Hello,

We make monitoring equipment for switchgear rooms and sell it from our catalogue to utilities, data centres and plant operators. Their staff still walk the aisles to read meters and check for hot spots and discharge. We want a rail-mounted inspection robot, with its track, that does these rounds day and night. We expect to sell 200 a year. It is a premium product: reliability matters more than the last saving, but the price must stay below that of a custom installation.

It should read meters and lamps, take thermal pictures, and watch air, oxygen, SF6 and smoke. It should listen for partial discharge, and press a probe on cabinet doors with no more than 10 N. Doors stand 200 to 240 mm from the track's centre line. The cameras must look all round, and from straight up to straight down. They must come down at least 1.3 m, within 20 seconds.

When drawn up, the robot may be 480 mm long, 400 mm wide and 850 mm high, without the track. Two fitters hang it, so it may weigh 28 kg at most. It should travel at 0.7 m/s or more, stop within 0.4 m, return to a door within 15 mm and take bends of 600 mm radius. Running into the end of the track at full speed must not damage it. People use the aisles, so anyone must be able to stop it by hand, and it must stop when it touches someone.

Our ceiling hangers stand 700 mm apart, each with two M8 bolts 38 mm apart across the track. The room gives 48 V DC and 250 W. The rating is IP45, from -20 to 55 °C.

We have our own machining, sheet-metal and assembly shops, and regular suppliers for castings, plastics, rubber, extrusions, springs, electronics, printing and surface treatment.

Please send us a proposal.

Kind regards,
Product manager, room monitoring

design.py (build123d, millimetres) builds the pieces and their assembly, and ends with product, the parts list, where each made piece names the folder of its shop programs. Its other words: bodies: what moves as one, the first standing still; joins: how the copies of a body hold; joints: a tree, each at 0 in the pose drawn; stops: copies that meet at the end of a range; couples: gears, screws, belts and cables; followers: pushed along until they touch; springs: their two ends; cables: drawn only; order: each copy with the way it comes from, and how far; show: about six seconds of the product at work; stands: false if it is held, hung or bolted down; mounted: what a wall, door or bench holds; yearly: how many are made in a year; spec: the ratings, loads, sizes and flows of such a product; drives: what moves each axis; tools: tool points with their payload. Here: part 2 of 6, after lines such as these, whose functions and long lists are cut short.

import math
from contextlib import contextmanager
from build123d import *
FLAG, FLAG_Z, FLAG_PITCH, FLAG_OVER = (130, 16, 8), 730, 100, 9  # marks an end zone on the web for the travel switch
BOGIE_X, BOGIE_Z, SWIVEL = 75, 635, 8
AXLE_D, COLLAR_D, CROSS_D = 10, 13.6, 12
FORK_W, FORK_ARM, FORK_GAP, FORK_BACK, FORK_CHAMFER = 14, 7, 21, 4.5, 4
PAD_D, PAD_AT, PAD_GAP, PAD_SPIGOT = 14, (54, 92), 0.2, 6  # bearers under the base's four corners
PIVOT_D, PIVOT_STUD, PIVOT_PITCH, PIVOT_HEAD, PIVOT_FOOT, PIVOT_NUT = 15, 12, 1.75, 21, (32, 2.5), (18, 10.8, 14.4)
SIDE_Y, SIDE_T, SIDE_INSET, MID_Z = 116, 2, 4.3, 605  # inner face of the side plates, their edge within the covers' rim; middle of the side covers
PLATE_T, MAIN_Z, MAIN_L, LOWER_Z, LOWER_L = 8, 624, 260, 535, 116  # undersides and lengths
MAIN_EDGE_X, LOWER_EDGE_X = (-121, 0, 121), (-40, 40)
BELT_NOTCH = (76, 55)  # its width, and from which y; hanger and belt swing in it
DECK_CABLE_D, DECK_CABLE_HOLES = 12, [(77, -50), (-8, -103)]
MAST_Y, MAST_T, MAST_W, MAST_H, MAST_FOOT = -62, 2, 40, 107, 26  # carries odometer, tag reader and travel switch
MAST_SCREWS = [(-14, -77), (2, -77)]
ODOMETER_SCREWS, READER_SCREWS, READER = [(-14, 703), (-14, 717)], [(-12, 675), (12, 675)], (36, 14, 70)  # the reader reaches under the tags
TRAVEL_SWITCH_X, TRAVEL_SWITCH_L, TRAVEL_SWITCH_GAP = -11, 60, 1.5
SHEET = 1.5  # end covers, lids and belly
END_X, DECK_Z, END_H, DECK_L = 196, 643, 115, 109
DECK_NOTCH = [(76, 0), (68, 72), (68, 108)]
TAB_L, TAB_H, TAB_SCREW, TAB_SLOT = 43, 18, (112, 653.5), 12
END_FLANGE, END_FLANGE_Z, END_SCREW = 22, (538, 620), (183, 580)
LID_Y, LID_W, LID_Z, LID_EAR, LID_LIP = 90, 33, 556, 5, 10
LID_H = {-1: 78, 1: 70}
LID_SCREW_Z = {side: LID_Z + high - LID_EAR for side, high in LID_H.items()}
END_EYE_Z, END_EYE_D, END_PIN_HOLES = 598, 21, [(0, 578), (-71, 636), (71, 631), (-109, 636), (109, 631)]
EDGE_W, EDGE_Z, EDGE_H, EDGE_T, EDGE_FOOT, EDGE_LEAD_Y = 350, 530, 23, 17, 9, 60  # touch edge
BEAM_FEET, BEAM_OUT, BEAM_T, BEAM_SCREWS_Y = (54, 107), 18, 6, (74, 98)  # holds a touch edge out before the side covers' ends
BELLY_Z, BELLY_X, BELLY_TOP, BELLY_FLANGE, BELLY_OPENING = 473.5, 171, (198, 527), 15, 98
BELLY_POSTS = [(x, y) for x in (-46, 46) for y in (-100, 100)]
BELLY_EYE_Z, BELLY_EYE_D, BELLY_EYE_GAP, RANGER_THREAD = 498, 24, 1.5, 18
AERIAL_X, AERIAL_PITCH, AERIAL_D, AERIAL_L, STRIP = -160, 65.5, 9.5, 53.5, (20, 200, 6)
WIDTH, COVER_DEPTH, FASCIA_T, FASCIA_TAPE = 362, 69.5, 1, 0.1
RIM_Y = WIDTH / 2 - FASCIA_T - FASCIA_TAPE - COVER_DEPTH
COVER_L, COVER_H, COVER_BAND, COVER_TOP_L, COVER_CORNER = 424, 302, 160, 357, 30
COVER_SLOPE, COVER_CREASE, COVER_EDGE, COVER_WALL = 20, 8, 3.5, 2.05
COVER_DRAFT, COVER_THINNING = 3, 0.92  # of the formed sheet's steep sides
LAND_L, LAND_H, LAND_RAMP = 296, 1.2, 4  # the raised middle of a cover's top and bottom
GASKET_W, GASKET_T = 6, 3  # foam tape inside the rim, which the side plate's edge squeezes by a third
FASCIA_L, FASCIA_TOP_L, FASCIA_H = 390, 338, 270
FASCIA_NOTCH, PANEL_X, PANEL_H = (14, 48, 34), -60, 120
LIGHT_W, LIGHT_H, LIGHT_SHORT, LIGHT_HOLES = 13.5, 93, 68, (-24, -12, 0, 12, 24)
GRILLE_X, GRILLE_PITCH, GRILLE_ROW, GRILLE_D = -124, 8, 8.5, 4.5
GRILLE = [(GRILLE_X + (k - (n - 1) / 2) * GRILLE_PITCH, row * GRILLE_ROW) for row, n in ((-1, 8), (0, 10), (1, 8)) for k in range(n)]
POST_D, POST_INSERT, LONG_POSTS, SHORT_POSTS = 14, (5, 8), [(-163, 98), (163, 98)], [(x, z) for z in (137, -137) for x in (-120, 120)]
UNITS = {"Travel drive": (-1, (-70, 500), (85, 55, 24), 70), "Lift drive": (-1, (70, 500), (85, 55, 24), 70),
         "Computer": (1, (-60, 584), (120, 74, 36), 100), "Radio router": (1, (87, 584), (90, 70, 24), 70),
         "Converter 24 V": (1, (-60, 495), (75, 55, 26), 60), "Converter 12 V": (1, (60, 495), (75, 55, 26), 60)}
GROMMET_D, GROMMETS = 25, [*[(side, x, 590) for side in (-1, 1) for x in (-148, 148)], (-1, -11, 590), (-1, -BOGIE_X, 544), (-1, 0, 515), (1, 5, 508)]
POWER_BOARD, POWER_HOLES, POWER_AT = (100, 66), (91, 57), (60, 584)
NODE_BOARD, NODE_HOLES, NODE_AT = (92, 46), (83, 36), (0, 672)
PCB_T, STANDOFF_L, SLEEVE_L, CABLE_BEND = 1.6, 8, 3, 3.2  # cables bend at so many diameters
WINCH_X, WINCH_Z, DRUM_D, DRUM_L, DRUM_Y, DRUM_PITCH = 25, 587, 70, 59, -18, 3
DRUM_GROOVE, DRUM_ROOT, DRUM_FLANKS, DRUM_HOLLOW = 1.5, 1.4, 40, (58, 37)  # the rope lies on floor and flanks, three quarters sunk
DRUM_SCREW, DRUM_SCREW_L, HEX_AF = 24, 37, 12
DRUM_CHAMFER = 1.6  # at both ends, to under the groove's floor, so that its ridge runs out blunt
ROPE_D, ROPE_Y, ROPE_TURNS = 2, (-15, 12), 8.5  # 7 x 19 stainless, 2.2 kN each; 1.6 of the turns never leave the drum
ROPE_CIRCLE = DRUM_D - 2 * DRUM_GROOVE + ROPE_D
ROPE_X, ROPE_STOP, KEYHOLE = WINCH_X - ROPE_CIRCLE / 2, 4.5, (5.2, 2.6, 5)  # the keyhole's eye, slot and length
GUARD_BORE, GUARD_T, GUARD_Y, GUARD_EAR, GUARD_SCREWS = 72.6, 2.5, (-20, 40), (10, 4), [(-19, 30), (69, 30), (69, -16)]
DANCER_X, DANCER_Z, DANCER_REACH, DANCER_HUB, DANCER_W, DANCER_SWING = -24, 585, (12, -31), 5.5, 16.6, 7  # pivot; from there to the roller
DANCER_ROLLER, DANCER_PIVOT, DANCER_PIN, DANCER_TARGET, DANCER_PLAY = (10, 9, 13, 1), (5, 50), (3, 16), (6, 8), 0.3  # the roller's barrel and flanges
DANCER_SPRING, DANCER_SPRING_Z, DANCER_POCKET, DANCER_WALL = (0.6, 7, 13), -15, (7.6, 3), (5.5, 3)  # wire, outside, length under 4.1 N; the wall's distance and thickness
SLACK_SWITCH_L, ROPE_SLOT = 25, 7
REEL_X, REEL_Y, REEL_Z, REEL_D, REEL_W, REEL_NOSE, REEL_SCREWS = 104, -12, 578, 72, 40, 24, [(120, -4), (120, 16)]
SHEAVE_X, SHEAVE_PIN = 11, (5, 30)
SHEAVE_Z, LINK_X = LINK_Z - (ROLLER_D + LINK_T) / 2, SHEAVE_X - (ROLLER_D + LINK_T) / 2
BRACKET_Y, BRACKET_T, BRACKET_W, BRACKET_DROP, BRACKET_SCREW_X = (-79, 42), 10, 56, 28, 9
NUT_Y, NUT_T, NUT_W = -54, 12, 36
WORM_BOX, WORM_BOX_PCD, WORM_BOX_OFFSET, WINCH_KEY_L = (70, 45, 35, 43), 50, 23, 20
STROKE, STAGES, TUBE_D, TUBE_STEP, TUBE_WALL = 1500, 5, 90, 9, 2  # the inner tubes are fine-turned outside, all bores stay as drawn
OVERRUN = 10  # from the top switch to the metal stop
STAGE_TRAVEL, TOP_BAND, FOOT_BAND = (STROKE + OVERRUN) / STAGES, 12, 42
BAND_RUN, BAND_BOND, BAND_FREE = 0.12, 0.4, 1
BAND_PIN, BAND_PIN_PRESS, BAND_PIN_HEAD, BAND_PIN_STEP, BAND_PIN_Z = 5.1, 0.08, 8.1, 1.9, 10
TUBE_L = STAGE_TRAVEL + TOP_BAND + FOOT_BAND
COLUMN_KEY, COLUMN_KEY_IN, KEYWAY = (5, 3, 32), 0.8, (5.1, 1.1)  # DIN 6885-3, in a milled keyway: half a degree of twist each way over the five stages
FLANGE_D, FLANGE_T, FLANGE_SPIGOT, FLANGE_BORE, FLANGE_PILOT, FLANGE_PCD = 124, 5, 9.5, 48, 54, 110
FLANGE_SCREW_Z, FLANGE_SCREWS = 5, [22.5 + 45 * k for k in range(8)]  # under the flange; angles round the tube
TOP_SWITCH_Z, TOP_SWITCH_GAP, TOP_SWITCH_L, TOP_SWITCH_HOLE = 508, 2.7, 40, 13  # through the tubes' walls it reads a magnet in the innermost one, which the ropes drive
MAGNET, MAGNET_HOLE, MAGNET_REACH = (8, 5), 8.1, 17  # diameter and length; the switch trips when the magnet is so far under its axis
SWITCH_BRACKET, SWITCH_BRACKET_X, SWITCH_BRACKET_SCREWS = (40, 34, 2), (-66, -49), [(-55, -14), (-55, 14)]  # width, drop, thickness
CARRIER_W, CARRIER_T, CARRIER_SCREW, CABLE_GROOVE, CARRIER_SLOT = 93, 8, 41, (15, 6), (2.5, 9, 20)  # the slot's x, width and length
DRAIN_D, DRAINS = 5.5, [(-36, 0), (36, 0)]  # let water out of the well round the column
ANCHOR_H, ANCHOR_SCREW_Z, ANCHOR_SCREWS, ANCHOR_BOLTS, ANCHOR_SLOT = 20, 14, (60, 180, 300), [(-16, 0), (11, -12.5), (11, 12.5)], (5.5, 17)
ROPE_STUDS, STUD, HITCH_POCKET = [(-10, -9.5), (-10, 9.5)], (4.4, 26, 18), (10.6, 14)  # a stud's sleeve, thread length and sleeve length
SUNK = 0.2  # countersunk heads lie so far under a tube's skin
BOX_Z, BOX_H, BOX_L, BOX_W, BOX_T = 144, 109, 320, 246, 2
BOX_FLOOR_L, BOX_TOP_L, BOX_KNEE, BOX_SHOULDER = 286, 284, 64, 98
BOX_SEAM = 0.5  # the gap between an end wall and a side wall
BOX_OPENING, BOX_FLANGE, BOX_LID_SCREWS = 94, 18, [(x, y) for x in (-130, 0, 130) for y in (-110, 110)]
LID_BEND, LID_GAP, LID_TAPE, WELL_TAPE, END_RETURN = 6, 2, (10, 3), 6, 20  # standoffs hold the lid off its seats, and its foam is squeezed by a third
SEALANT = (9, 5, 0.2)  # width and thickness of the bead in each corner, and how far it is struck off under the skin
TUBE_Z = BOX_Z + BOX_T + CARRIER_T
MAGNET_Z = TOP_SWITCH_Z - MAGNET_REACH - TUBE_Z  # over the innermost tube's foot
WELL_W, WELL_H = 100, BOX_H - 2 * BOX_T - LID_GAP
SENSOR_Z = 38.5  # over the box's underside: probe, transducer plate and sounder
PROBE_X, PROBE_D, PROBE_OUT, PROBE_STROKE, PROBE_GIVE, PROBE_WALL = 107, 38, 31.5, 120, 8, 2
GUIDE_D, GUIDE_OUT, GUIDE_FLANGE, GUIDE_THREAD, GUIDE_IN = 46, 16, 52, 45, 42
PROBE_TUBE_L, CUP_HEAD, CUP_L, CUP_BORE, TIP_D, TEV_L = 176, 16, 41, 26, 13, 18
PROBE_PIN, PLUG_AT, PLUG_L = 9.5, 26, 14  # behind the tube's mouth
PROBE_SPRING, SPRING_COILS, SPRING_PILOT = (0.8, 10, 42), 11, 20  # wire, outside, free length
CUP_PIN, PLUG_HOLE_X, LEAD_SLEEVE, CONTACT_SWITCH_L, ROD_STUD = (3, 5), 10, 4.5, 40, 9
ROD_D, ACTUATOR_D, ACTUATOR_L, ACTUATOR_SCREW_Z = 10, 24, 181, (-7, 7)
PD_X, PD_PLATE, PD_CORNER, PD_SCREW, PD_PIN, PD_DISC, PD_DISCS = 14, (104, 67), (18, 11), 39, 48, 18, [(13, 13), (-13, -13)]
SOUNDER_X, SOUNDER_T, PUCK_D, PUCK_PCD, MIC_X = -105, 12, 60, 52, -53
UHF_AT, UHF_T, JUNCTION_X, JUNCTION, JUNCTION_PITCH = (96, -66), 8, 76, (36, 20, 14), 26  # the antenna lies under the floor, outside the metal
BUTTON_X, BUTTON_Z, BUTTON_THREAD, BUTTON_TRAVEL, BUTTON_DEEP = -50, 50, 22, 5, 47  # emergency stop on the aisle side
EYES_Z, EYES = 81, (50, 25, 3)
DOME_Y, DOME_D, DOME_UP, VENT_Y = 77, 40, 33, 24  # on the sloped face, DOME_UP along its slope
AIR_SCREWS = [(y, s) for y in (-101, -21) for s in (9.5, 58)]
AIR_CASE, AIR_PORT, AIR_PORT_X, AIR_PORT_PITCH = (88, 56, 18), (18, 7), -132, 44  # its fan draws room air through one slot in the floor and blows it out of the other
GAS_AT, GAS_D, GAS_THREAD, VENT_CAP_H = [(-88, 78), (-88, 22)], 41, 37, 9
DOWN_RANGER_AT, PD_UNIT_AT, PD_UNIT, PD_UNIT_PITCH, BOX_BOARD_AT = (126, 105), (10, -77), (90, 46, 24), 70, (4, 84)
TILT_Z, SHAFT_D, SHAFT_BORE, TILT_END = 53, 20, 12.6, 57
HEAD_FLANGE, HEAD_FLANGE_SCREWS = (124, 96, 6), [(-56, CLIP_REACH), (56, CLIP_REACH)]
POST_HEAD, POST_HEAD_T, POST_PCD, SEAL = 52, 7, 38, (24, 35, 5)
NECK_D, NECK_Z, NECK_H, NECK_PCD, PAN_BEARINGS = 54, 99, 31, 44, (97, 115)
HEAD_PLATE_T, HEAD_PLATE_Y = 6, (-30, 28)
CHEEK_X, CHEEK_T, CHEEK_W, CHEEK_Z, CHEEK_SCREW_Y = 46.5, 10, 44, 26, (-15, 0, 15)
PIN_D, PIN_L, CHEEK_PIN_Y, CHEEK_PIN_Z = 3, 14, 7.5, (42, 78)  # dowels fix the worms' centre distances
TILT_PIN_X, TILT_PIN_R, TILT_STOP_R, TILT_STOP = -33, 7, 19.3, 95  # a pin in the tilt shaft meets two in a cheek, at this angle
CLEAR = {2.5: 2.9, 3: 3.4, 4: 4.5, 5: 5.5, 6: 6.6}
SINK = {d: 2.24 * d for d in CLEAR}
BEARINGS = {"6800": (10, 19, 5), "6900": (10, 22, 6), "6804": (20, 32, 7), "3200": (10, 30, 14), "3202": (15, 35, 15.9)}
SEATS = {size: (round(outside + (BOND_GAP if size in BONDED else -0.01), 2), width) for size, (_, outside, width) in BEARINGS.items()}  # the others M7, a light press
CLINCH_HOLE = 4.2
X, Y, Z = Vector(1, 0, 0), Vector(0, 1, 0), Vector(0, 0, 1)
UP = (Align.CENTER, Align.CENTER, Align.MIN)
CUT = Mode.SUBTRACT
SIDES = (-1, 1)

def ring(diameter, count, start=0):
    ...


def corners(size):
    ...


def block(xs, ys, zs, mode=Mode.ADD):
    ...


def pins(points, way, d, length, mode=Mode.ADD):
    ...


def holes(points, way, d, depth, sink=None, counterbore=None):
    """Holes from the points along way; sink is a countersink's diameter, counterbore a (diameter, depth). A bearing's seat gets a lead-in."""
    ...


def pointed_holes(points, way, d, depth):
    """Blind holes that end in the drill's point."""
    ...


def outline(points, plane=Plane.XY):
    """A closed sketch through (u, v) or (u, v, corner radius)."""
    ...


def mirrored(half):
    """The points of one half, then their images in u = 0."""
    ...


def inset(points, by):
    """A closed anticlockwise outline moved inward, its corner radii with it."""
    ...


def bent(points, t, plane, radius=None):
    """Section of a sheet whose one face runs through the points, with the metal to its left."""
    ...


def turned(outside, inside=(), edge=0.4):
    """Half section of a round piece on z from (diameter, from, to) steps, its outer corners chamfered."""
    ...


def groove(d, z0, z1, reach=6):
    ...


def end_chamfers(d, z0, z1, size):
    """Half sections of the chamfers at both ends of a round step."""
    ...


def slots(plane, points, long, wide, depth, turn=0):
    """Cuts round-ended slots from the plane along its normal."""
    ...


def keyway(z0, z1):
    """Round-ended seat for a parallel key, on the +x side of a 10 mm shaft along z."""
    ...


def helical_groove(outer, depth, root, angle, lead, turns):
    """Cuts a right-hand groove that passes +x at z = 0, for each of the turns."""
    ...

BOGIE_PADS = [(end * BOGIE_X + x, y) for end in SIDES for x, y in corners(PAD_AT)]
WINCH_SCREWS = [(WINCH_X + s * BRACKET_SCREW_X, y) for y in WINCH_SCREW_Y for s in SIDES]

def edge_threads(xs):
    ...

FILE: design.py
def make_main_plate():
    width, near = BELT_NOTCH
    with BuildPart() as plate:
        with BuildSketch():
            RectangleRounded(MAIN_L, 2 * SIDE_Y, 3)
            with Locations((-BOGIE_X, SIDE_Y)):
                RectangleRounded(width, 2 * (SIDE_Y - near), 5, mode=CUT)
        extrude(amount=PLATE_T)
        holes([(s * BOGIE_X, 0, 0) for s in SIDES], Z, PIVOT_STUD + 0.2, PLATE_T)
        holes([(x, y, 0) for x, y in BOGIE_PADS], Z, PAD_SPIGOT + 0.2, PLATE_T)
        holes([(x, y, 0) for x, y in DECK_CABLE_HOLES], Z, DECK_CABLE_D, PLATE_T)
        holes([(x, y, PLATE_T) for x, y in WINCH_SCREWS], -Z, CLEAR[5], PLATE_T, sink=SINK[5])
        holes([(x, y, PLATE_T) for x, y in REEL_SCREWS], -Z, CLEAR[4], PLATE_T, sink=SINK[4])
        holes([(x, y, 0) for x, y in MAST_SCREWS + GUARD_SCREWS], Z, 4, PLATE_T)
        edge_threads(MAIN_EDGE_X)
    return plate.part


def make_lower_plate():
    with BuildPart() as plate:
        with BuildSketch():
            RectangleRounded(LOWER_L, 2 * SIDE_Y, 3)
            Circle(FLANGE_PILOT / 2 + 0.15, mode=CUT)
            with Locations((0, -86), (0, 86)):
                RectangleRounded(64, 36, 8, mode=CUT)
        extrude(amount=PLATE_T)
        holes([(x, y, 0) for x, y in ring(FLANGE_PCD, 4, 45)], Z, 5, PLATE_T)
        holes([(x, y, 0) for x, y in BELLY_POSTS], Z, 4, PLATE_T)
        edge_threads(LOWER_EDGE_X)
    return plate.part


def make_sensor_mast():
    """Bent bracket between the bogies; its inner face is y = 0."""
    deck = MAIN_Z + PLATE_T
    with BuildPart() as mast:
        extrude(bent([(-MAST_FOOT, 0), (0, 0), (0, MAST_H)], MAST_T, Plane.YZ), MAST_W / 2, both=True)
        holes([(x, y - MAST_Y, 0) for x, y in MAST_SCREWS], Z, CLEAR[4], MAST_T)
        holes([(x, 0, z - deck) for x, z in ODOMETER_SCREWS + READER_SCREWS], -Y, CLEAR[3], MAST_T)
        holes([((a[0] + b[0]) / 2, 0, (a[1] + b[1]) / 2 - deck) for a, b in (ODOMETER_SCREWS, READER_SCREWS)], -Y, 7, MAST_T)  # for their leads
        holes([(TRAVEL_SWITCH_X, 0, FLAG_Z - deck)], -Y, 8.3, MAST_T)
    return mast.part


COVER_CORNERS = [(COVER_L / 2, COVER_BAND / 2, 8), (COVER_TOP_L / 2, COVER_H / 2, COVER_CORNER), (LAND_L / 2 + LAND_RAMP, COVER_H / 2), (LAND_L / 2, COVER_H / 2 + LAND_H)]
COVER_RIM = mirrored([*[(x, -y, *radius) for x, y, *radius in COVER_CORNERS[::-1]], *COVER_CORNERS])
CHASSIS_SCREWS = [(x, MAIN_Z + PLATE_T / 2) for x in MAIN_EDGE_X] + [(x, LOWER_Z + PLATE_T / 2) for x in LOWER_EDGE_X]
END_SCREWS = [(s * x, z) for s in SIDES for x, z in (TAB_SCREW, END_SCREW)]
BOARD_POSTS = [(at[0] + x, at[1] + z) for at, size in ((POWER_AT, POWER_HOLES), (NODE_AT, NODE_HOLES)) for x, z in corners(size)]


def unit_screws(name):
    _, (x, z), _, pitch = UNITS[name]
    return [(x + s * pitch / 2, z) for s in SIDES]


def make_side_plate(side):
    """Flat in x and y about the cover's middle, y being the robot's z."""
    def through(points, d):
        holes([(x, z - MID_Z, 0) for x, z in points], Z, d, SIDE_T)

    with BuildPart() as plate:
        extrude(outline(inset(COVER_RIM, SIDE_INSET)), SIDE_T)
        through(CHASSIS_SCREWS, CLEAR[4])
        through(END_SCREWS, CLEAR[3])
        through([(x, MID_Z + z) for x, z in LONG_POSTS + SHORT_POSTS], CLEAR[4])
        through([p for name, unit in UNITS.items() if unit[0] == side for p in unit_screws(name)], CLEAR[3])
        through([(x, z) for s, x, z in GROMMETS if s == side], GROMMET_D)
        if side < 0:
            through(BOARD_POSTS, CLINCH_HOLE)
    return plate.part


def make_near_side_plate():
    return make_side_plate(-1)


def make_far_side_plate():
    return make_side_plate(1)


def make_end_cover():
    """End panel and deck in one sheet; the origin is the middle of the edge between them, and +x is inward."""
    edge, flat, relief = SIDE_Y - 0.3, SIDE_Y - 2 * SHEET, SHEET
    low, high = (z - DECK_Z for z in END_FLANGE_Z)
    tab = DECK_L - TAB_L
    with BuildPart() as cover:
        extrude(bent([(DECK_L, 0), (0, 0), (0, -END_H)], SHEET, Plane.XZ), edge, both=True)
        notch = [(x, y, 6) for x, y in DECK_NOTCH[1:]] + [(DECK_L + 1, DECK_NOTCH[-1][1])]
        extrude(outline([DECK_NOTCH[0], *notch, *[(p[0], -p[1], *p[2:]) for p in notch[::-1]]]), -SHEET, mode=CUT)
        for s in SIDES:
            block((0, SHEET), (s * flat, s * SIDE_Y), (low, high), CUT)
            block((tab, DECK_L), (s * flat, s * SIDE_Y), (-SHEET, 0), CUT)
            for z in (low - relief, high):
                block((0, SHEET), (s * (flat - 1), s * SIDE_Y), (z, z + relief), CUT)
            block((tab - relief, tab), (s * (flat - 1), s * SIDE_Y), (-SHEET, 0), CUT)
            extrude(bent([(END_FLANGE, s * SIDE_Y), (0, s * SIDE_Y), (0, s * (flat - 1))][::s], SHEET, Plane.XY.offset(low)), high - low)
            extrude(bent([(s * (flat - 1), -SHEET), (s * SIDE_Y, -SHEET), (s * SIDE_Y, TAB_H)][::s], SHEET, Plane.YZ.offset(tab)), TAB_L)
            holes([(END_X - END_SCREW[0], s * SIDE_Y, END_SCREW[1] - DECK_Z)], -s * Y, CLINCH_HOLE, SHEET)
            slots(Plane.XZ.offset(-s * SIDE_Y), [(END_X - TAB_SCREW[0], TAB_SCREW[1] - DECK_Z)], TAB_SLOT, CLEAR[3], s * SHEET)
            # service opening under each lid, with a slot for the lid's lip
            sill = LID_Z - DECK_Z - 0.3
            block((0, SHEET), (s * LID_Y - 12, s * LID_Y + 12), (sill, LID_SCREW_Z[s] - DECK_Z - 7), CUT)
            block((0, SHEET), (s * LID_Y - LID_W / 2 - 0.3, s * LID_Y + LID_W / 2 + 0.3), (sill, sill + 2 * SHEET + 0.5), CUT)
            holes([(0, s * LID_Y, LID_SCREW_Z[s] - DECK_Z)], X, CLINCH_HOLE, SHEET)
        fillet([e for e in cover.edges().filter_by(Axis.Y) if abs(e.center().Z - TAB_H) < 0.01], 5)
        holes([(0, 0, END_EYE_Z - DECK_Z)], X, RANGER_THREAD + 0.3, SHEET)
        holes([(0, y, z - DECK_Z) for y, z in END_PIN_HOLES], X, 2.5, SHEET)
        holes([(0, EDGE_LEAD_Y, EDGE_Z + EDGE_H / 2 - DECK_Z)], X, 5, SHEET)
        holes([(0, s * y, EDGE_Z + EDGE_H / 2 - DECK_Z) for y in BEAM_SCREWS_Y for s in SIDES], X, CLEAR[4], SHEET)
    return cover.part


def make_lid(side):
    """Its inner face is x = 0, its lower edge z = 0."""
    with BuildPart() as lid:
        extrude(bent([(-SHEET, LID_H[side]), (-SHEET, 0), (LID_LIP - SHEET, 0)], SHEET, Plane.XZ), LID_W / 2, both=True)
        fillet(lid.edges().filter_by(Axis.X).group_by(Axis.Z)[-1], 2.5)
        holes([(0, 0, LID_H[side] - LID_EAR)], -X, CLEAR[3], SHEET)
    return lid.part


def make_tall_lid():
    return make_lid(-1)


def make_short_lid():
    return make_lid(1)


def make_edge_beam():
    """Its feet lie on an end cover at x = 0, and its bar passes before the side covers; -x is outward."""
    (near, far), out = BEAM_FEET, BEAM_OUT
    half = [(near, out, 3), (near, 0), (far, 0), (far, out, 3), (EDGE_W / 2, out), (EDGE_W / 2, out + BEAM_T)]
    with BuildPart() as beam:
        extrude(outline(mirrored(half), Plane((0, 0, 0), x_dir=Y, z_dir=Z)), EDGE_H)
        holes([(0, s * y, EDGE_H / 2) for y in BEAM_SCREWS_Y for s in SIDES], -X, 4, 11)
        holes([(0, EDGE_LEAD_Y, EDGE_H / 2)], -X, 5, out + BEAM_T)
    return beam.part


BELLY_SLOPE = Vector(BELLY_TOP[0] - BELLY_X, 0, BELLY_TOP[1] - BELLY_Z).normalized()
AERIALS = [(AERIAL_X, k * AERIAL_PITCH) for k in (-1, 0, 1)]


def belly_eye(end):
    """Where a ranger sits on the belly's sloped end, and the way it looks."""
    spot = Vector(BELLY_X, 0, 0) + BELLY_SLOPE * ((BELLY_EYE_Z - BELLY_Z) / BELLY_SLOPE.Z)
    return Vector(end * spot.X, 0, spot.Z), Vector(end * BELLY_SLOPE.Z, 0, -BELLY_SLOPE.X)


def make_belly():
    edge, flat, run = SIDE_Y - 0.3, SIDE_Y - 0.3 - 2 * SHEET, BELLY_X - 14
    top = (BELLY_TOP[0], BELLY_TOP[1] - BELLY_Z)
    with BuildPart() as belly:
        extrude(bent([(-top[0], top[1]), (-BELLY_X, 0), (BELLY_X, 0), top], SHEET, Plane.XZ), edge, both=True)
        for s in SIDES:
            block((-run, run), (s * flat, s * SIDE_Y), (0, SHEET), CUT)
            for x in (-run - SHEET, run):
                block((x, x + SHEET), (s * (flat - 1), s * SIDE_Y), (0, SHEET), CUT)
            extrude(bent([(s * (flat - 1), 0), (s * edge, 0), (s * edge, BELLY_FLANGE)][::s], SHEET, Plane.YZ), run, both=True)
            spot, way = belly_eye(s)
            holes([spot], -way, RANGER_THREAD + 0.3, SHEET)
        with BuildSketch():
            RectangleRounded(BELLY_OPENING, BELLY_OPENING, 5)
        extrude(amount=SHEET, mode=CUT)
        holes([(x, y, 0) for x, y in BELLY_POSTS], Z, CLEAR[4], SHEET)
        holes([(x, y, 0) for x, y in AERIALS], Z, 6.5, SHEET)  # SMA bulkhead
    return belly.part


def make_aerial_strip():
    with BuildPart() as strip:
        with BuildSketch():
            RectangleRounded(*STRIP[:2], 2)
        extrude(amount=STRIP[2])
        holes([(0, y, 0) for _, y in AERIALS], Z, 6.5, STRIP[2])  # SMA bulkhead
    return strip.part


# ======== Side covers: built about their middle, z pointing outward from the rim ========

def crown(y, under=0.0):
    """Depth of the cover's face at height y, or of the surface that lies a given thickness under it."""
    slope = math.radians(COVER_SLOPE)
    return min(COVER_DEPTH - under, COVER_DEPTH - (abs(y) - COVER_BAND / 2) * math.tan(slope) - under / math.cos(slope))


def crease(under):
    return COVER_BAND / 2 - under * math.tan(math.radians(COVER_SLOPE / 2))


def rim_sections(within, depths):
    """The cover's outline at two depths, with its draft, so far within its skin."""
    return [outline(inset(COVER_RIM, within + z * math.tan(math.radians(COVER_DRAFT))), Plane.XY.offset(z)) for z in depths]


def cover_body(under=0.0, skirt=0.0):
    """The solid cover, or with under the room inside it; a skirt carries it on past the rim."""
    reach = COVER_H / 2 + 10
    with BuildPart() as body:
        loft(rim_sections(under * COVER_THINNING, (-skirt, COVER_DEPTH + 1)), ruled=True)
        roof = [(reach, -skirt), (reach, crown(reach, under)), (crease(under), COVER_DEPTH - under, COVER_CREASE - under)]
        extrude(outline(mirrored(roof), Plane.YZ), COVER_L, both=True, mode=Mode.INTERSECT)
        top = [f for f in body.faces() if f.normal_at().Z > 0.8]
        rim = [e for f in top for e in f.edges() if sum(any(e.is_same(o) for o in g.edges()) for g in top) == 1]
        fillet(rim, COVER_EDGE - under)
    return body.part


LIGHT_X = PANEL_X + LIGHT_W / 2


def make_side_cover():
    with BuildPart() as cover:
        add(cover_body())
        add(cover_body(COVER_WALL, skirt=1), mode=CUT)
        holes([(x, y, COVER_DEPTH) for x, y in GRILLE], -Z, GRILLE_D, COVER_WALL)
        holes([(LIGHT_X, y, COVER_DEPTH) for y in LIGHT_HOLES], -Z, 7, COVER_WALL)
    return cover.part


def make_fascia():
    """The bright panel that carries the speaker grille; it lies on the cover's face, which is z = 0."""
    deep, wide, narrow = FASCIA_NOTCH
    reach, left = FASCIA_H / 2, -FASCIA_L / 2
    slope = math.radians(COVER_SLOPE)
    path = [(y, crown(y) - COVER_DEPTH) for y in (-reach, -COVER_BAND / 2, COVER_BAND / 2, reach)]
    run = (reach - COVER_BAND / 2) / math.cos(slope)
    with BuildPart() as fascia:
        extrude(bent(path, FASCIA_T, Plane.YZ, COVER_CREASE), FASCIA_L / 2, both=True)
        for s in SIDES:
            wing = Plane((0, s * COVER_BAND / 2, 0), x_dir=s * X, z_dir=(0, s * math.sin(slope), math.cos(slope)))
            for end in SIDES:
                extrude(outline([(end * FASCIA_L / 2, 1), (end * FASCIA_L / 2, run), (end * FASCIA_TOP_L / 2, run)], wing), FASCIA_T, mode=CUT)
        extrude(outline([(left, -wide), (left + deep, -narrow), (left + deep, narrow), (left, wide)]), FASCIA_T, mode=CUT)
        extrude(outline([(PANEL_X, -PANEL_H / 2, 10), (FASCIA_L, -PANEL_H / 2), (FASCIA_L, PANEL_H / 2), (PANEL_X, PANEL_H / 2, 10)]), FASCIA_T, mode=CUT)
        holes([(x, y, 0) for x, y in GRILLE], Z, GRILLE_D, FASCIA_T)
    return fascia.part


def make_light_bar():
    half = LIGHT_W / 2
    with BuildPart() as bar:
        extrude(outline([(0.2 - half, -LIGHT_H / 2), (half, -LIGHT_SHORT / 2), (half, LIGHT_SHORT / 2), (0.2 - half, LIGHT_H / 2)]), FASCIA_T)
    return bar.part


POST_FOOT = SIDE_Y + SIDE_T - RIM_Y


def make_cover_gasket():
    wall, depths = COVER_WALL * COVER_THINNING, [POST_FOOT - SIDE_T / 2 + s * GASKET_W / 2 for s in SIDES]
    with BuildPart() as gasket:
        loft(rim_sections(wall, depths), ruled=True)
        loft(rim_sections(wall + GASKET_T, depths), ruled=True, mode=CUT)
    return gasket.part


def post_length(height):
    return crown(height, COVER_WALL) - POST_FOOT


def make_post(height):
    """Bonded into a cover while it is screwed to a side plate, which places it; its far end follows the cover's slope."""
    length, slope = post_length(height), math.tan(math.radians(COVER_SLOPE))
    with BuildPart() as post:
        Cylinder(POST_D / 2, length + POST_D, align=UP)
        split(bisect_by=Plane((0, 0, length), z_dir=(0, slope, 1)), keep=Keep.BOTTOM)
        pointed_holes([(0, 0, 0)], Z, POST_INSERT[0], POST_INSERT[1] + 2)
    return post.part


def make_long_post():
    return make_post(LONG_POSTS[0][1])


def make_short_post():
    return make_post(SHORT_POSTS[0][1])


def make_board(size, pattern):
    with BuildPart() as board:
        with BuildSketch():
            RectangleRounded(*size, 2)
        extrude(amount=PCB_T)
        holes([(x, y, 0) for x, y in corners(pattern)], Z, 3.2, PCB_T)
    return board.part


def make_power_board():
    return make_board(POWER_BOARD, POWER_HOLES)


def make_node_board():
    return make_board(NODE_BOARD, NODE_HOLES)


# ======== Winch ========

HEX_SPAN = (BRACKET_Y[0] + 0.1, BRACKET_Y[1] - 0.1)
WINCH_KEY_Y = BRACKET_Y[1] + BRACKET_T + WORM_BOX[1] / 2


def winch_shaft_blank():
    return turned([(AXLE_D, BRACKET_Y[0] - 7, HEX_SPAN[0]), (14, *HEX_SPAN), (AXLE_D, HEX_SPAN[1], WINCH_KEY_Y + 16)], edge=0.3)


def make_winch_shaft():
    with BuildPart() as shaft:
        revolve(winch_shaft_blank(), Axis.Z)
        with BuildSketch(Plane.XY.offset(HEX_SPAN[0])):
            Circle(HEX_AF)
            RegularPolygon(HEX_AF / 2, 6, major_radius=False, mode=CUT)
        extrude(amount=HEX_SPAN[1] - HEX_SPAN[0], mode=CUT)
        keyway(WINCH_KEY_Y - WINCH_KEY_L / 2, WINCH_KEY_Y + WINCH_KEY_L / 2)
    return shaft.part


DRUM_HUB_END = DRUM_L - DRUM_HOLLOW[1]
ROPE_ENDS = [y - DRUM_Y + ROPE_TURNS * DRUM_PITCH for y in ROPE_Y]
WINCH_TURNS = STROKE / (math.pi * ROPE_CIRCLE)
DRUM_SHIFT = WINCH_TURNS * DRUM_PITCH
KEYHOLE_DEPTH = (DRUM_D - DRUM_HOLLOW[0]) / 2 + 1.5


def drum_blank():
    return turned([(DRUM_SCREW, -DRUM_SCREW_L, -5), (DRUM_SCREW - 4.5, -5, 0), (DRUM_D, 0, DRUM_L)],
                  [(15, -DRUM_SCREW_L, -2), (HEX_AF + 0.1, -2, DRUM_HUB_END), (DRUM_HOLLOW[0], DRUM_HUB_END, DRUM_L)], edge=0) - end_chamfers(DRUM_D, 0, DRUM_L, DRUM_CHAMFER)


def make_rope_drum():
    """Slides on the hexagon shaft; the screw at its end shifts it one groove a turn, so that the ropes always leave at one place."""
    with BuildPart() as drum:
        revolve(drum_blank(), Axis.Z)
        helical_groove(DRUM_D, DRUM_GROOVE, DRUM_ROOT, DRUM_FLANKS, DRUM_PITCH, range(-1, DRUM_L // DRUM_PITCH + 2))
        with BuildSketch(Plane.XY.offset(-2)):
            RegularPolygon(HEX_AF / 2 + 0.05, 6, major_radius=False)
        extrude(amount=DRUM_HUB_END + 2, mode=CUT)
        eye, wide, long = KEYHOLE  # a rope's stop goes in at the eye, and the rope draws it under the slot
        holes([(-DRUM_D / 2, -long, z) for z in ROPE_ENDS], X, eye, KEYHOLE_DEPTH)
        slots(Plane.YZ.offset(-DRUM_D / 2), [(-long / 2, z) for z in ROPE_ENDS], long + wide, wide, KEYHOLE_DEPTH)
    return drum.part


def hanging_plate(width, drop, thickness):
    """A plate that hangs under the main plate, about the winch's axis."""
    rise = MAIN_Z - WINCH_Z
    extrude(outline(mirrored([(width / 2, -drop, 8), (width / 2, rise)])), thickness)
    holes([(s * BRACKET_SCREW_X, rise, thickness / 2) for s in SIDES], -Y, 5, 11)


def make_winch_bracket():
    with BuildPart() as bracket:
        hanging_plate(BRACKET_W, BRACKET_DROP, BRACKET_T)
        holes([(0, 0, 0)], Z, 19, BRACKET_T, counterbore=SEATS["6900"])
        holes([(x, y, 0) for x, y in ring(WORM_BOX_PCD, 4, 45)], Z, CLEAR[5], BRACKET_T, sink=SINK[5])
    return bracket.part


def make_drum_nut():
    with BuildPart() as nut:
        hanging_plate(NUT_W, NUT_W / 2, NUT_T)
        holes([(0, 0, 0)], Z, DRUM_SCREW, NUT_T)
    return nut.part


DANCER_BACK, DANCER_ROLLER_X, DANCER_ROLLER_Z = DANCER_X - DANCER_HUB, DANCER_X + DANCER_REACH[0], DANCER_Z + DANCER_REACH[1]
DANCER_SPAN = [sum(ROPE_Y) / 2 + s * DANCER_PIVOT[1] / 2 for s in SIDES]
DANCER_SEAT = DANCER_BACK + DANCER_POCKET[1] - DANCER_SPRING[2]


def make_dancer_arm():
    """About its pivot, as the taut rope holds it. Its back carries the spring's pocket and the steel target for the switch."""
    (x, z), hub, (_, barrel, rim, flange) = DANCER_REACH, DANCER_HUB, DANCER_ROLLER
    gap, low = barrel / 2 + flange + DANCER_PLAY, z - 5
    with BuildPart() as arm:
        extrude(outline([(-hub, hub, 5), (-hub, low, 1), (x + 4, low, 3), (x + 4, z + 3, 3), (hub, z + 12, 4), (hub, hub, 5)], Plane.XZ), DANCER_W / 2, both=True)
        block((x - rim / 2 - 1, 2 * x), (-gap, gap), (low, z + 14), CUT)
        holes([(0, -DANCER_W / 2, 0)], Y, DANCER_PIVOT[0] + DANCER_PLAY, DANCER_W)
        holes([(x, -DANCER_W / 2, z)], Y, DANCER_PIN[0] + 0.2, DANCER_W)
        holes([(-hub, 0, DANCER_SPRING_Z)], X, *DANCER_POCKET)
        holes([(-hub, 0, z)], X, DANCER_TARGET[0] + 0.2, DANCER_TARGET[1])
    return arm.part


def make_dancer_roller():
    """Its barrel takes the rope wherever in one pitch it leaves the drum."""
    d, barrel, rim, flange = DANCER_ROLLER
    half = barrel / 2
    with BuildPart() as roller:
        revolve(turned([(rim, -half - flange, -half), (d, -half, half), (rim, half, half + flange)], [(DANCER_PIN[0] + 0.2, -half - flange, half + flange)], edge=0), Axis.Z)
    return roller.part


def guard_section(radius):
    """A trough about the winch's axis, open toward the main plate."""
    with BuildSketch(Plane.XZ.offset(-GUARD_Y[0])) as section:
        with Locations((WINCH_X, WINCH_Z)):
            Circle(radius)
            Rectangle(2 * radius, MAIN_Z - WINCH_Z, align=(Align.CENTER, Align.MIN))
        split(bisect_by=Plane((0, MAIN_Z, 0), z_dir=-Y))
    return section.sketch


def dancer_frame():
    """The rope guard's three cheeks for the dancers' pivot, and the wall behind them for springs and switches."""
    face, low, high, top = DANCER_BACK - DANCER_WALL[0], DANCER_ROLLER_Z - 6, DANCER_Z + DANCER_SPRING_Z + 7, DANCER_Z + 7
    back, deep = face - DANCER_WALL[1], DANCER_BACK - DANCER_SEAT
    with BuildPart() as bracket:
        extrude(outline([(back, low), (DANCER_BACK, low), (ROPE_X, high - 7), (ROPE_X, top), (DANCER_BACK, top), (back, high)], Plane.XZ.offset(-DANCER_SPAN[1])), DANCER_PIVOT[1])
        for y in ROPE_Y:
            spring, room = (DANCER_BACK, y, DANCER_Z + DANCER_SPRING_Z), [y + s * (DANCER_W / 2 + DANCER_PLAY) for s in SIDES]
            block((face, WINCH_X), room, (low, top), CUT)
            block((back, face), room, (high, top), CUT)  # the wall ends square over the spring
            pins([spring], -X, DANCER_POCKET[0] + 4.4, deep + 3)  # its rim is the dancer's stop
            holes([spring], -X, DANCER_POCKET[0], deep)
            holes([(face, y, DANCER_ROLLER_Z)], -X, 5.3, DANCER_WALL[1])
        holes([(DANCER_X, DANCER_SPAN[0], DANCER_Z)], Y, DANCER_PIVOT[0] + 0.2, DANCER_PIVOT[1])  # the pivot is bonded in
    return bracket.part


def make_rope_guard():
    """Lies closer round the drum than a rope is thick, so that a slack turn stays in its groove. It carries both dancers with their switches and the flat
    cable's roller, and is built where it hangs."""
    (ear, thick), (pin, pin_length), outer = GUARD_EAR, SHEAVE_PIN, GUARD_BORE / 2 + GUARD_T
    with BuildPart() as guard:
        add(dancer_frame())
        extrude(guard_section(outer), GUARD_Y[0] - GUARD_Y[1])
        for x, y in GUARD_SCREWS:
            block((WINCH_X, x + math.copysign(ear / 2, x)), (y - ear / 2, y + ear / 2), (MAIN_Z - thick, MAIN_Z))
        for s in SIDES:
            lug = [(SHEAVE_X + i * pin, z, radius) for i, z, radius in ((-1, WINCH_Z, 0), (-1, SHEAVE_Z - pin, 4), (1, SHEAVE_Z - pin, 4), (1, WINCH_Z, 0))]
            extrude(outline(lug, Plane.XZ.offset(s * pin_length / 2)), -s * (pin_length - FORK_GAP - 0.4) / 2)
        extrude(guard_section(GUARD_BORE / 2), GUARD_Y[0] - GUARD_Y[1] - 2, both=True, mode=CUT)
        for y in ROPE_Y:
            block((WINCH_X - outer - 1, ROPE_X + 10), (y - ROPE_SLOT / 2, y + ROPE_SLOT / 2), (WINCH_Z - outer, WINCH_Z + 2), CUT)
        holes([(SHEAVE_X, -pin_length / 2, SHEAVE_Z)], Y, pin + 0.2, pin_length)  # the roller's pin is bonded in
        holes([(x, y, MAIN_Z) for x, y in GUARD_SCREWS], -Z, CLEAR[4], thick)
    return guard.part


# ======== Column: stage 0 is fixed to the trolley, stage 5 to the sensor box ========

def tube_d(stage):
    return TUBE_D - stage * TUBE_STEP


def tube_length(stage):
    return TUBE_L if stage else LOWER_Z - FLANGE_T - TUBE_Z - OVERRUN


def radial(d, z, angles=(90, 270)):
    """Points on a diameter, each with the way inward."""
    return [(Vector(d / 2, 0, z).rotate(Axis.Z, a), (-X).rotate(Axis.Z, a)) for a in angles]


def radial_holes(d, z, size, depth, angles=(90, 270), sink=None):
    for spot, way in radial(d, z, angles):
        holes([spot], way, size, depth, sink)

def flush_screw_holes(d, z, angles=(90, 270)):
    """For countersunk M2.5 screws in a tube that slides in another."""
    radial_holes(d, z, CLEAR[2.5], TUBE_WALL + 1, angles, SINK[2.5] + 2 * SUNK)


def make_tube(stage):
    d, length, (wide, deep) = tube_d(stage), tube_length(stage), KEYWAY
    with BuildPart() as tube:
        with BuildSketch():
            Circle(d / 2)
            Circle(d / 2 - TUBE_WALL, mode=CUT)
        extrude(amount=length)
        if stage < STAGES:
            radial_holes(d, BAND_PIN_Z, BAND_PIN, TUBE_WALL + 1)
        else:
            flush_screw_holes(d, ANCHOR_SCREW_Z, ANCHOR_SCREWS)
            radial_holes(d, MAGNET_Z, MAGNET_HOLE, TUBE_WALL + 1, (180,))
        if stage:
            radial_holes(d, length - TOP_BAND / 2, BAND_PIN, TUBE_WALL + 1)
            block((d / 2 - deep, d), (-wide / 2, wide / 2), (0, length), CUT)
        else:
            radial_holes(d, length - FLANGE_SCREW_Z, CLEAR[4], TUBE_WALL + 1, FLANGE_SCREWS)
            radial_holes(d, TOP_SWITCH_Z - TUBE_Z - OVERRUN, TOP_SWITCH_HOLE, TUBE_WALL + 1, (180,))
    return tube.part


def make_top_band(stage):
    """A stage's stop: it lands on the foot band at full stroke, and runs free of the raw bore.."""
    outer = tube_d(stage - 1) - 2 * TUBE_WALL - BAND_FREE
    with BuildPart() as band:
        revolve(turned([(outer, 0, TOP_BAND)], [(tube_d(stage) + BAND_RUN, 0, TOP_BAND)]), Axis.Z)
        radial_holes(outer, TOP_BAND / 2, BAND_PIN_HEAD, 4)
    return band.part


def make_foot_band(stage):
    """A stage's guide, of a laminate that grows with heat as the tubes do. It is bonded with its key into the foot of the tube before, on a mandrel that
    is centred in that tube's top: the epoxy takes up size, ovality and bow of the raw bore, and any band fits any tube.."""
    outer, (wide, _, long) = tube_d(stage - 1) - 2 * TUBE_WALL - BAND_BOND, COLUMN_KEY
    with BuildPart() as band:
        revolve(turned([(outer, 0, FOOT_BAND)], [(tube_d(stage) + BAND_RUN, 0, FOOT_BAND)]), Axis.Z)
        slots(Plane.YZ, [(0, FOOT_BAND / 2)], long + 0.1, wide + 0.1, outer, 90)
        radial_holes(outer, BAND_PIN_Z, BAND_PIN_HEAD, 4)
    return band.part


def make_band_pin():
    """Its head lies in a band and its shank is pressed into that band's tube."""
    with BuildPart() as pin:
        revolve(turned([(BAND_PIN + BAND_PIN_PRESS, -BAND_PIN_STEP, 0), (BAND_PIN_HEAD, 0, BAND_PIN_STEP)], edge=0), Axis.Z)
        chamfer(pin.edges().group_by(Axis.Z)[0], 0.3)
    return pin.part


def make_column_flange():
    """Its upper face, which meets the lower plate, is z = 0."""
    bore, low = TUBE_D - 2 * TUBE_WALL, -FLANGE_T - FLANGE_SPIGOT
    with BuildPart() as flange:
        revolve(turned([(bore - 0.3, low, -FLANGE_T), (FLANGE_D, -FLANGE_T, 0), (FLANGE_PILOT, 0, 3)], [(FLANGE_BORE, low, 3)], edge=0.6), Axis.Z)
        holes([(x, y, 0) for x, y in ring(FLANGE_PCD, 4, 45)], -Z, CLEAR[5], FLANGE_T)
        holes([(x, y, 0) for x, y in SWITCH_BRACKET_SCREWS], -Z, 3, FLANGE_T)
        radial_holes(bore, -FLANGE_T - FLANGE_SCREW_Z, 4, 11, FLANGE_SCREWS)
    return flange.part


def make_switch_bracket():
    """Holds the top switch under the column's flange, which is z = 0."""
    (wide, drop, thick), (back, toe) = SWITCH_BRACKET, SWITCH_BRACKET_X
    with BuildPart() as bracket:
        extrude(bent([(toe, 0), (back, 0), (back, -drop)], thick, Plane.XZ), wide / 2, both=True)
        holes([(x, y, 0) for x, y in SWITCH_BRACKET_SCREWS], -Z, CLEAR[3], thick)
        holes([(back, 0, TOP_SWITCH_Z - LOWER_Z + FLANGE_T)], X, 12.3, thick)
    return bracket.part


ANCHOR_D = tube_d(STAGES) - 2 * TUBE_WALL - 0.3


def make_rope_anchor():
    """Closes the foot of the innermost tube. Each rope holds it by a spring and a nut, which share the load and set the rope's length;
    a new rope is fed in from below.."""
    with BuildPart() as anchor:
        revolve(turned([(ANCHOR_D, 0, ANCHOR_H)], edge=0.6), Axis.Z)
        slots(Plane.XY, [(LINK_X, 0)], *ANCHOR_SLOT[::-1], ANCHOR_H, 90)  # passes the flat cable's plug
        holes([(x, y, 0) for x, y in ROPE_STUDS], Z, ROPE_STOP + 0.3, ANCHOR_H, counterbore=HITCH_POCKET)
        holes([(x, y, 0) for x, y in ANCHOR_BOLTS], Z, 4, 10)
        radial_holes(ANCHOR_D, ANCHOR_SCREW_Z, 2.5, 8, ANCHOR_SCREWS)
    return anchor.part


def make_carrier():
    """Foot of the column: it hangs under the rope anchor, carries the sensor box and lifts the tubes."""
    (wide, deep), (x, slot_width, slot_length) = CABLE_GROOVE, CARRIER_SLOT
    with BuildPart() as carrier:
        with BuildSketch():
            RectangleRounded(CARRIER_W, CARRIER_W, 6)
        extrude(amount=CARRIER_T)
        slots(Plane.XY, [(x, 0)], slot_length, slot_width, CARRIER_T, 90)  # the flat cable comes down here
        with BuildSketch():  # and runs out under the plate, with the head's lead
            SlotCenterPoint((CARRIER_W / 2, 0), (x, 0), wide)
        extrude(amount=deep, mode=CUT)
        holes([(x, y, 0) for x, y in corners((2 * CARRIER_SCREW,) * 2)], Z, CLEAR[5], CARRIER_T)
        holes([(x, y, 0) for x, y in ANCHOR_BOLTS], Z, CLEAR[4], CARRIER_T, sink=SINK[4])
        holes([(x, y, 0) for x, y in ROPE_STUDS], Z, HITCH_POCKET[0], CARRIER_T)  # a socket reaches the ropes' nuts
        holes([(*DRAINS[0], 0)], Z, DRAIN_D, CARRIER_T)
    return carrier.part


# ======== Sensor box: built about the middle of its underside ========

BOX_SLOPE = Vector(BOX_FLOOR_L / 2 - BOX_L / 2, 0, BOX_KNEE).normalized()
SLOPE_OUT = Vector(-BOX_SLOPE.Z, 0, BOX_SLOPE.X)


def on_slope(y, up):
    """A point on the sloped face at the box's -x end."""
    return Vector(-BOX_FLOOR_L / 2, y, 0) + BOX_SLOPE * up


SOUNDER_SCREWS = [(SOUNDER_X + x, SENSOR_Z + z) for x, z in ring(PUCK_PCD, 3, 90)]
UHF_SCREWS = [(UHF_AT[0] + x, UHF_AT[1] + y) for x, y in ring(PUCK_PCD, 3, 90)]
JUNCTION_SCREWS = [(JUNCTION_X, s * JUNCTION_PITCH / 2) for s in SIDES]
AIR_MIDDLE = tuple(sum(p[k] for p in AIR_SCREWS) / 4 for k in (0, 1))
AIR_PORTS = [(AIR_PORT_X, AIR_MIDDLE[0] + s * AIR_PORT_PITCH / 2) for s in SIDES]
PD_UNIT_SCREWS = [(PD_UNIT_AT[0] + s * PD_UNIT_PITCH / 2, PD_UNIT_AT[1]) for s in SIDES]
BOX_BOARD_POSTS = [(BOX_BOARD_AT[0] + x, BOX_BOARD_AT[1] + y) for x, y in corners(NODE_HOLES)]


LID_SLOPE = Vector(BOX_TOP_L / 2 - BOX_L / 2, BOX_H - BOX_SHOULDER).normalized()
BOX_SEAT, BOX_EAVE = BOX_H - BOX_T - LID_GAP, BOX_SHOULDER + (BOX_T + LID_GAP) / LID_SLOPE.X


def on_seat(up):
    """A point (x, z) on the sloped seat for the lid, at the box's +x end."""
    return tuple(Vector(BOX_L / 2, BOX_EAVE) + LID_SLOPE * up)[:2]


BOX_END_WALL = [(BOX_L / 2, BOX_KNEE), (BOX_L / 2, BOX_EAVE), on_seat(END_RETURN)]
BOX_CHEEK_EDGE = [(-on_slope(0, 6).X, 2 * BOX_T + 1), *BOX_END_WALL]  # the cut edge of a side wall at the +x end, from the floor up


def make_sensor_box():
    """The flanges of all four walls are the seat for the lid's foam."""
    side, foot, end, top = BOX_W / 2, BOX_FLOOR_L / 2, BOX_L / 2, BOX_SEAT
    run, bend, lip = foot - 4, 2 * BOX_T, BOX_END_WALL[-1]
    low, wall = on_slope(0, 6), BOX_END_WALL
    with BuildPart() as box:
        extrude(bent([(BOX_FLANGE - side, top), (-side, top), (-side, 0), (side, 0), (side, top), (side - BOX_FLANGE, top)], BOX_T, Plane.YZ), run, both=True)
        extrude(bent([(low.X, low.Z), (-foot, 0), (foot, 0), (-low.X, low.Z)], BOX_T, Plane.XZ), side - bend - 1, both=True)
        cheek = mirrored([*BOX_CHEEK_EDGE, (lip[0], top - bend - 1)])
        for s in SIDES:
            extrude(bent([(s * x, z) for x, z in ((-low.X, low.Z), *wall)][::s], BOX_T, Plane.XZ), side - BOX_T - BOX_SEAM, both=True)
            extrude(outline(cheek, Plane.XZ.offset(s * side)), -s * BOX_T)
            holes([(s * end, 0, EYES_Z)], -s * X, 12.3, BOX_T)
        holes([(x, y, top) for x, y in BOX_LID_SCREWS], -Z, CLINCH_HOLE, BOX_T)
        for points, d in (([(PROBE_X, SENSOR_Z)], GUIDE_THREAD + 0.3), ([(PD_X + s * PD_SCREW, SENSOR_Z) for s in SIDES], CLINCH_HOLE),
                          ([(PD_X + x, SENSOR_Z + z) for x, z in PD_DISCS], PD_DISC + 4), (SOUNDER_SCREWS, CLEAR[3]), ([(SOUNDER_X, SENSOR_Z)], 5), ([(MIC_X, SENSOR_Z)], 3)):
            holes([(x, -side, z) for x, z in points], Y, d, BOX_T)
        holes([(PROBE_X, side, SENSOR_Z + z) for z in ACTUATOR_SCREW_Z], -Y, CLEAR[4], BOX_T)
        holes([(BUTTON_X, side, BUTTON_Z)], -Y, BUTTON_THREAD + 0.3, BOX_T)
        for points, d in (([(DOME_Y, DOME_UP)], DOME_D + 0.3), ([(VENT_Y, DOME_UP)], 3), (AIR_SCREWS, CLEAR[3])):
            holes([on_slope(*p) for p in points], -SLOPE_OUT, d, BOX_T)
        for points, d in (([(0, 0)], 22), (corners((2 * CARRIER_SCREW,) * 2), CLEAR[5]), (HEAD_FLANGE_SCREWS, CLEAR[4]), (GAS_AT, GAS_THREAD + 0.3),
                          ([DOWN_RANGER_AT], RANGER_THREAD + 0.3), (PD_UNIT_SCREWS + UHF_SCREWS + JUNCTION_SCREWS, CLEAR[3]), (BOX_BOARD_POSTS, CLINCH_HOLE),
                          ([UHF_AT], 9), (DRAINS, DRAIN_D)):
            holes([(x, y, 0) for x, y in points], Z, d, BOX_T)
        slots(Plane.XY, AIR_PORTS, *AIR_PORT, BOX_T, 90)
    return box.part


def make_corner_seal(hand):
    """Sealant in the seam and the bend reliefs of one corner, from the floor to the lid's seat."""
    (wide, thick, under), start, side = SEALANT, BOX_FLOOR_L / 2 - 6, BOX_W / 2
    seam = [(start, 0), (BOX_FLOOR_L / 2, 0), (BOX_L / 2, BOX_KNEE), on_seat(0), on_seat((BOX_SEAT - BOX_EAVE) / LID_SLOPE.Y), (start, BOX_SEAT)]
    with BuildPart() as seal:
        extrude(bent(seam, thick, Plane.XZ, 1) - bent(seam, under, Plane.XZ, thick + 1 - under), side, both=True)
        strip = [(side - wide, 0), (side - under, under, 2 * BOX_T), (side - under, BOX_SEAT - under, 2 * BOX_T), (side - wide, BOX_SEAT)]
        extrude(outline([(hand * y, *rest) for y, *rest in strip], Plane.YZ), BOX_L, mode=Mode.INTERSECT)
        add(make_sensor_box(), mode=CUT)
    return seal.part


def make_air_duct():
    """Joins the air sensor's two ports to their slots in the floor."""
    back, front = (on_slope(0, AIR_MIDDLE[1] - AIR_CASE[1] / 2) - SLOPE_OUT * (BOX_T + depth) for depth in (3.5, AIR_CASE[2]))
    with BuildPart() as duct:
        extrude(outline([(back.X, BOX_T), (front.X, BOX_T), (front.X, front.Z), (back.X, back.Z)], Plane.XZ.offset(-AIR_MIDDLE[0])), AIR_PORT_PITCH / 2 + AIR_PORT[0] / 2 + 3, both=True)
        slots(Plane.XY, AIR_PORTS, *AIR_PORT, front.Z, 90)
    return duct.part


def lid_section(thick):
    """The lid's top, and all that lies within a thickness under it."""
    drop = BOX_SHOULDER - BOX_H
    return bent([(BOX_L / 2, drop), (BOX_TOP_L / 2, 0), (-BOX_TOP_L / 2, 0), (-BOX_L / 2, drop)], thick, Plane.XZ, LID_BEND + BOX_T - thick)


def make_box_lid():
    """Its top is z = 0. It slides up the column, so that the box can be wired and serviced where it hangs."""
    with BuildPart() as lid:
        extrude(lid_section(BOX_T), BOX_W / 2, both=True)
        with BuildSketch():
            RectangleRounded(BOX_OPENING, BOX_OPENING, 2)
        extrude(amount=-BOX_T, mode=CUT)
        holes([(x, y, 0) for x, y in BOX_LID_SCREWS], -Z, CLEAR[3], BOX_T)
    return lid.part


def make_lid_gasket():
    """Foam tape all round the lid's underside."""
    wide, thick = LID_TAPE
    with BuildPart() as gasket:
        extrude(lid_section(BOX_T + thick) - lid_section(BOX_T), BOX_W / 2, both=True)
        block([s * (BOX_L / 2 - BOX_T - wide) for s in SIDES], [s * (BOX_W / 2 - wide) for s in SIDES], (0, -BOX_H), CUT)
    return gasket.part


def make_well_gasket():
    """Foam tape round the lid's opening, which the well's rim squeezes."""
    with BuildPart() as gasket:
        with BuildSketch(Plane.XY.offset(-BOX_T)):
            RectangleRounded(*[BOX_OPENING + 2 * WELL_TAPE] * 2, 2)
            RectangleRounded(BOX_OPENING, BOX_OPENING, 2, mode=CUT)
        extrude(amount=-LID_TAPE[1])
    return gasket.part


def make_box_well():
    """Takes the water that runs through the lid's opening down to the drains, and keeps fingers from the boards."""
    wide, deep = CABLE_GROOVE
    with BuildPart() as well:
        with BuildSketch():
            Rectangle(WELL_W, WELL_W)
            Rectangle(WELL_W - 2 * BOX_T, WELL_W - 2 * BOX_T, mode=CUT)
        extrude(amount=WELL_H)
        block((0, WELL_W), (-wide / 2, wide / 2), (0, deep + 1), CUT)
    return well.part


def make_transducer_plate():
    (long, high), (dx, dy) = PD_PLATE, PD_CORNER
    with BuildPart() as plate:
        extrude(outline(mirrored([(long / 2 - dx, -high / 2, 6), (long / 2, dy - high / 2, 6), (long / 2, high / 2 - dy, 6), (long / 2 - dx, high / 2, 6)])), BOX_T)
        holes([(x, y, 0) for x, y in PD_DISCS], Z, PD_DISC + 0.2, BOX_T)
        holes([(s * PD_SCREW, 0, 0) for s in SIDES], Z, CLEAR[3], BOX_T)
        holes([(s * PD_PIN, 0, 0) for s in SIDES], Z, 2.5, BOX_T)
    return plate.part


VENT_FLOOR, VENT_THREAD_Z = 1.2, 2.8


def make_vent_cap():
    """Screws on a gas module under the floor and lets the air in."""
    with BuildPart() as cap:
        revolve(turned([(GAS_THREAD + 7, 0, VENT_CAP_H)], [(4.5, 0, VENT_FLOOR), (GAS_THREAD - 1.1, VENT_FLOOR, VENT_THREAD_Z), (GAS_THREAD, VENT_THREAD_Z, VENT_CAP_H)], edge=0), Axis.Z)
        holes([(x, y, 0) for x, y in ring(20, 6)], Z, 4.5, VENT_FLOOR)
    return cap.part


# The probe's pieces run along z, outward; the guide's flange lies on the box at z = 0.
PROBE_MOUTH = PROBE_OUT - CUP_HEAD - PROBE_GIVE
PROBE_BORE = PROBE_D - 2 * PROBE_WALL


def make_probe_guide():
    with BuildPart() as guide:
        revolve(turned([(GUIDE_THREAD - 2.2, -GUIDE_IN, -12), (GUIDE_THREAD, -12, 0), (GUIDE_FLANGE, 0, 1.5), (GUIDE_D, 1.5, GUIDE_OUT)],
                       [(PROBE_D + 0.4, -GUIDE_IN, GUIDE_OUT)], edge=0.7), Axis.Z)
        groove(GUIDE_THREAD - 2.2, -2.5, 0)
    return guide.part


def make_probe_tube():
    """Its mouth is z = 0."""
    with BuildPart() as tube:
        revolve(turned([(PROBE_D, -PROBE_TUBE_L, 0)], [(PROBE_BORE, -PROBE_TUBE_L, 0)], edge=0), Axis.Z)
        radial_holes(PROBE_D, -PROBE_PIN, CUP_PIN[0], PROBE_WALL + 1)
        flush_screw_holes(PROBE_D, -PLUG_AT - PLUG_L / 2)
    return tube.part


PLUG_D = PROBE_BORE - 0.3


def make_probe_plug():
    """Takes the push rod and the contact switch, and guides the spring."""
    with BuildPart() as plug:
        revolve(turned([(PLUG_D, -PLUG_L, 0), (PROBE_SPRING[1] - 2 * PROBE_SPRING[0] - 0.8, 0, SPRING_PILOT)]), Axis.Z)
        holes([(0, 0, -PLUG_L)], Z, 6, ROD_STUD + 3)
        holes([(-PLUG_HOLE_X, 0, -PLUG_L)], Z, 5, PLUG_L)
        holes([(PLUG_HOLE_X, 0, -PLUG_L)], Z, LEAD_SLEEVE, PLUG_L)  # for the sensor's lead
        radial_holes(PLUG_D, -PLUG_L / 2, 2.5, 8)
    return plug.part


CUP_SLOT = (0.4 - CUP_HEAD - PROBE_PIN - PROBE_GIVE / 2, PROBE_GIVE + 0.4, CUP_PIN[0] + 0.4)  # middle, between its centres, width


def make_probe_cup():
    """Holds the sensor, which the spring keeps against its lip; its tip is z = 0. Two pins of the tube run in its slots."""
    middle, long, wide = CUP_SLOT
    with BuildPart() as cup:
        revolve(turned([(PROBE_BORE - 0.4, -CUP_L, -CUP_HEAD), (PROBE_D, -CUP_HEAD, 0)], [(CUP_BORE + 0.3, -CUP_L, -2), (TIP_D, -2, 0)], edge=0), Axis.Z)
        chamfer(cup.edges().group_by(Axis.Z)[-1].sort_by(SortBy.LENGTH)[-1], 1.5)
        with BuildSketch(Plane.XZ):
            with Locations((0, middle)):
                SlotCenterToCenter(long, wide, rotation=90)
        extrude(amount=PROBE_D, both=True, mode=CUT)
    return cup.part


SPRING_L = CUP_HEAD + PROBE_GIVE + PLUG_AT - 2 - TEV_L


def make_probe_spring():
    wire, outer, _ = PROBE_SPRING
    with BuildPart() as spring:
        revolve(turned([(outer, 0, SPRING_L)], [(outer - 2 * wire, 0, SPRING_L)], edge=0), Axis.Z)
    return spring.part


# ======== Head ========

POST_TOP = BOX_Z - HEAD_FLANGE[2]
CHEEK_TOP = NECK_Z - HEAD_PLATE_T
CHEEK_MID = CHEEK_X - CHEEK_T / 2
CHEEK_EDGE_Z = [TILT_Z + s * NODE_HOLES[1] / 2 for s in SIDES]
HEAD_BEARING, WORM_BEARING = BEARINGS["6804"], BEARINGS["6800"]
HEAD_PILOT, HEAD_PLATE_PINS = HEAD_BEARING[1] + 0.02, [(s * CHEEK_MID, s * CHEEK_PIN_Y) for s in SIDES]
CHEEK_TOP_PIN = (CHEEK_PIN_Y, CHEEK_TOP - TILT_Z, -CHEEK_T / 2)
CHEEK_EDGE_PINS = [(-s * CHEEK_W / 2, z - TILT_Z, -CHEEK_T / 2) for s, z in zip(SIDES, CHEEK_PIN_Z)]
TILT_STOP_TURN = math.radians(TILT_STOP) + 2 * math.asin(PIN_D / 2 / TILT_STOP_R)
TILT_STOPS = [(s * TILT_STOP_R * math.sin(TILT_STOP_TURN), -TILT_STOP_R * math.cos(TILT_STOP_TURN)) for s in SIDES]


def make_head_flange():
    long, wide, thick = HEAD_FLANGE
    with BuildPart() as flange:
        with BuildSketch():
            RectangleRounded(long, wide, 6)
        extrude(amount=thick)
        holes([(0, 0, 0)], Z, SHAFT_D + 0.2, thick)
        holes([(x, y, thick) for x, y in ring(POST_PCD, 4, 45)], -Z, CLEAR[4], thick, sink=SINK[4])
        holes([(x, y, 0) for x, y in corners((2 * CARRIER_SCREW,) * 2)], Z, 5, thick)
        holes([(x, y, 0) for x, y in HEAD_FLANGE_SCREWS], Z, 4, thick)
        holes([(x, y, 0) for x, y in DRAINS], Z, DRAIN_D, thick)
    return flange.part
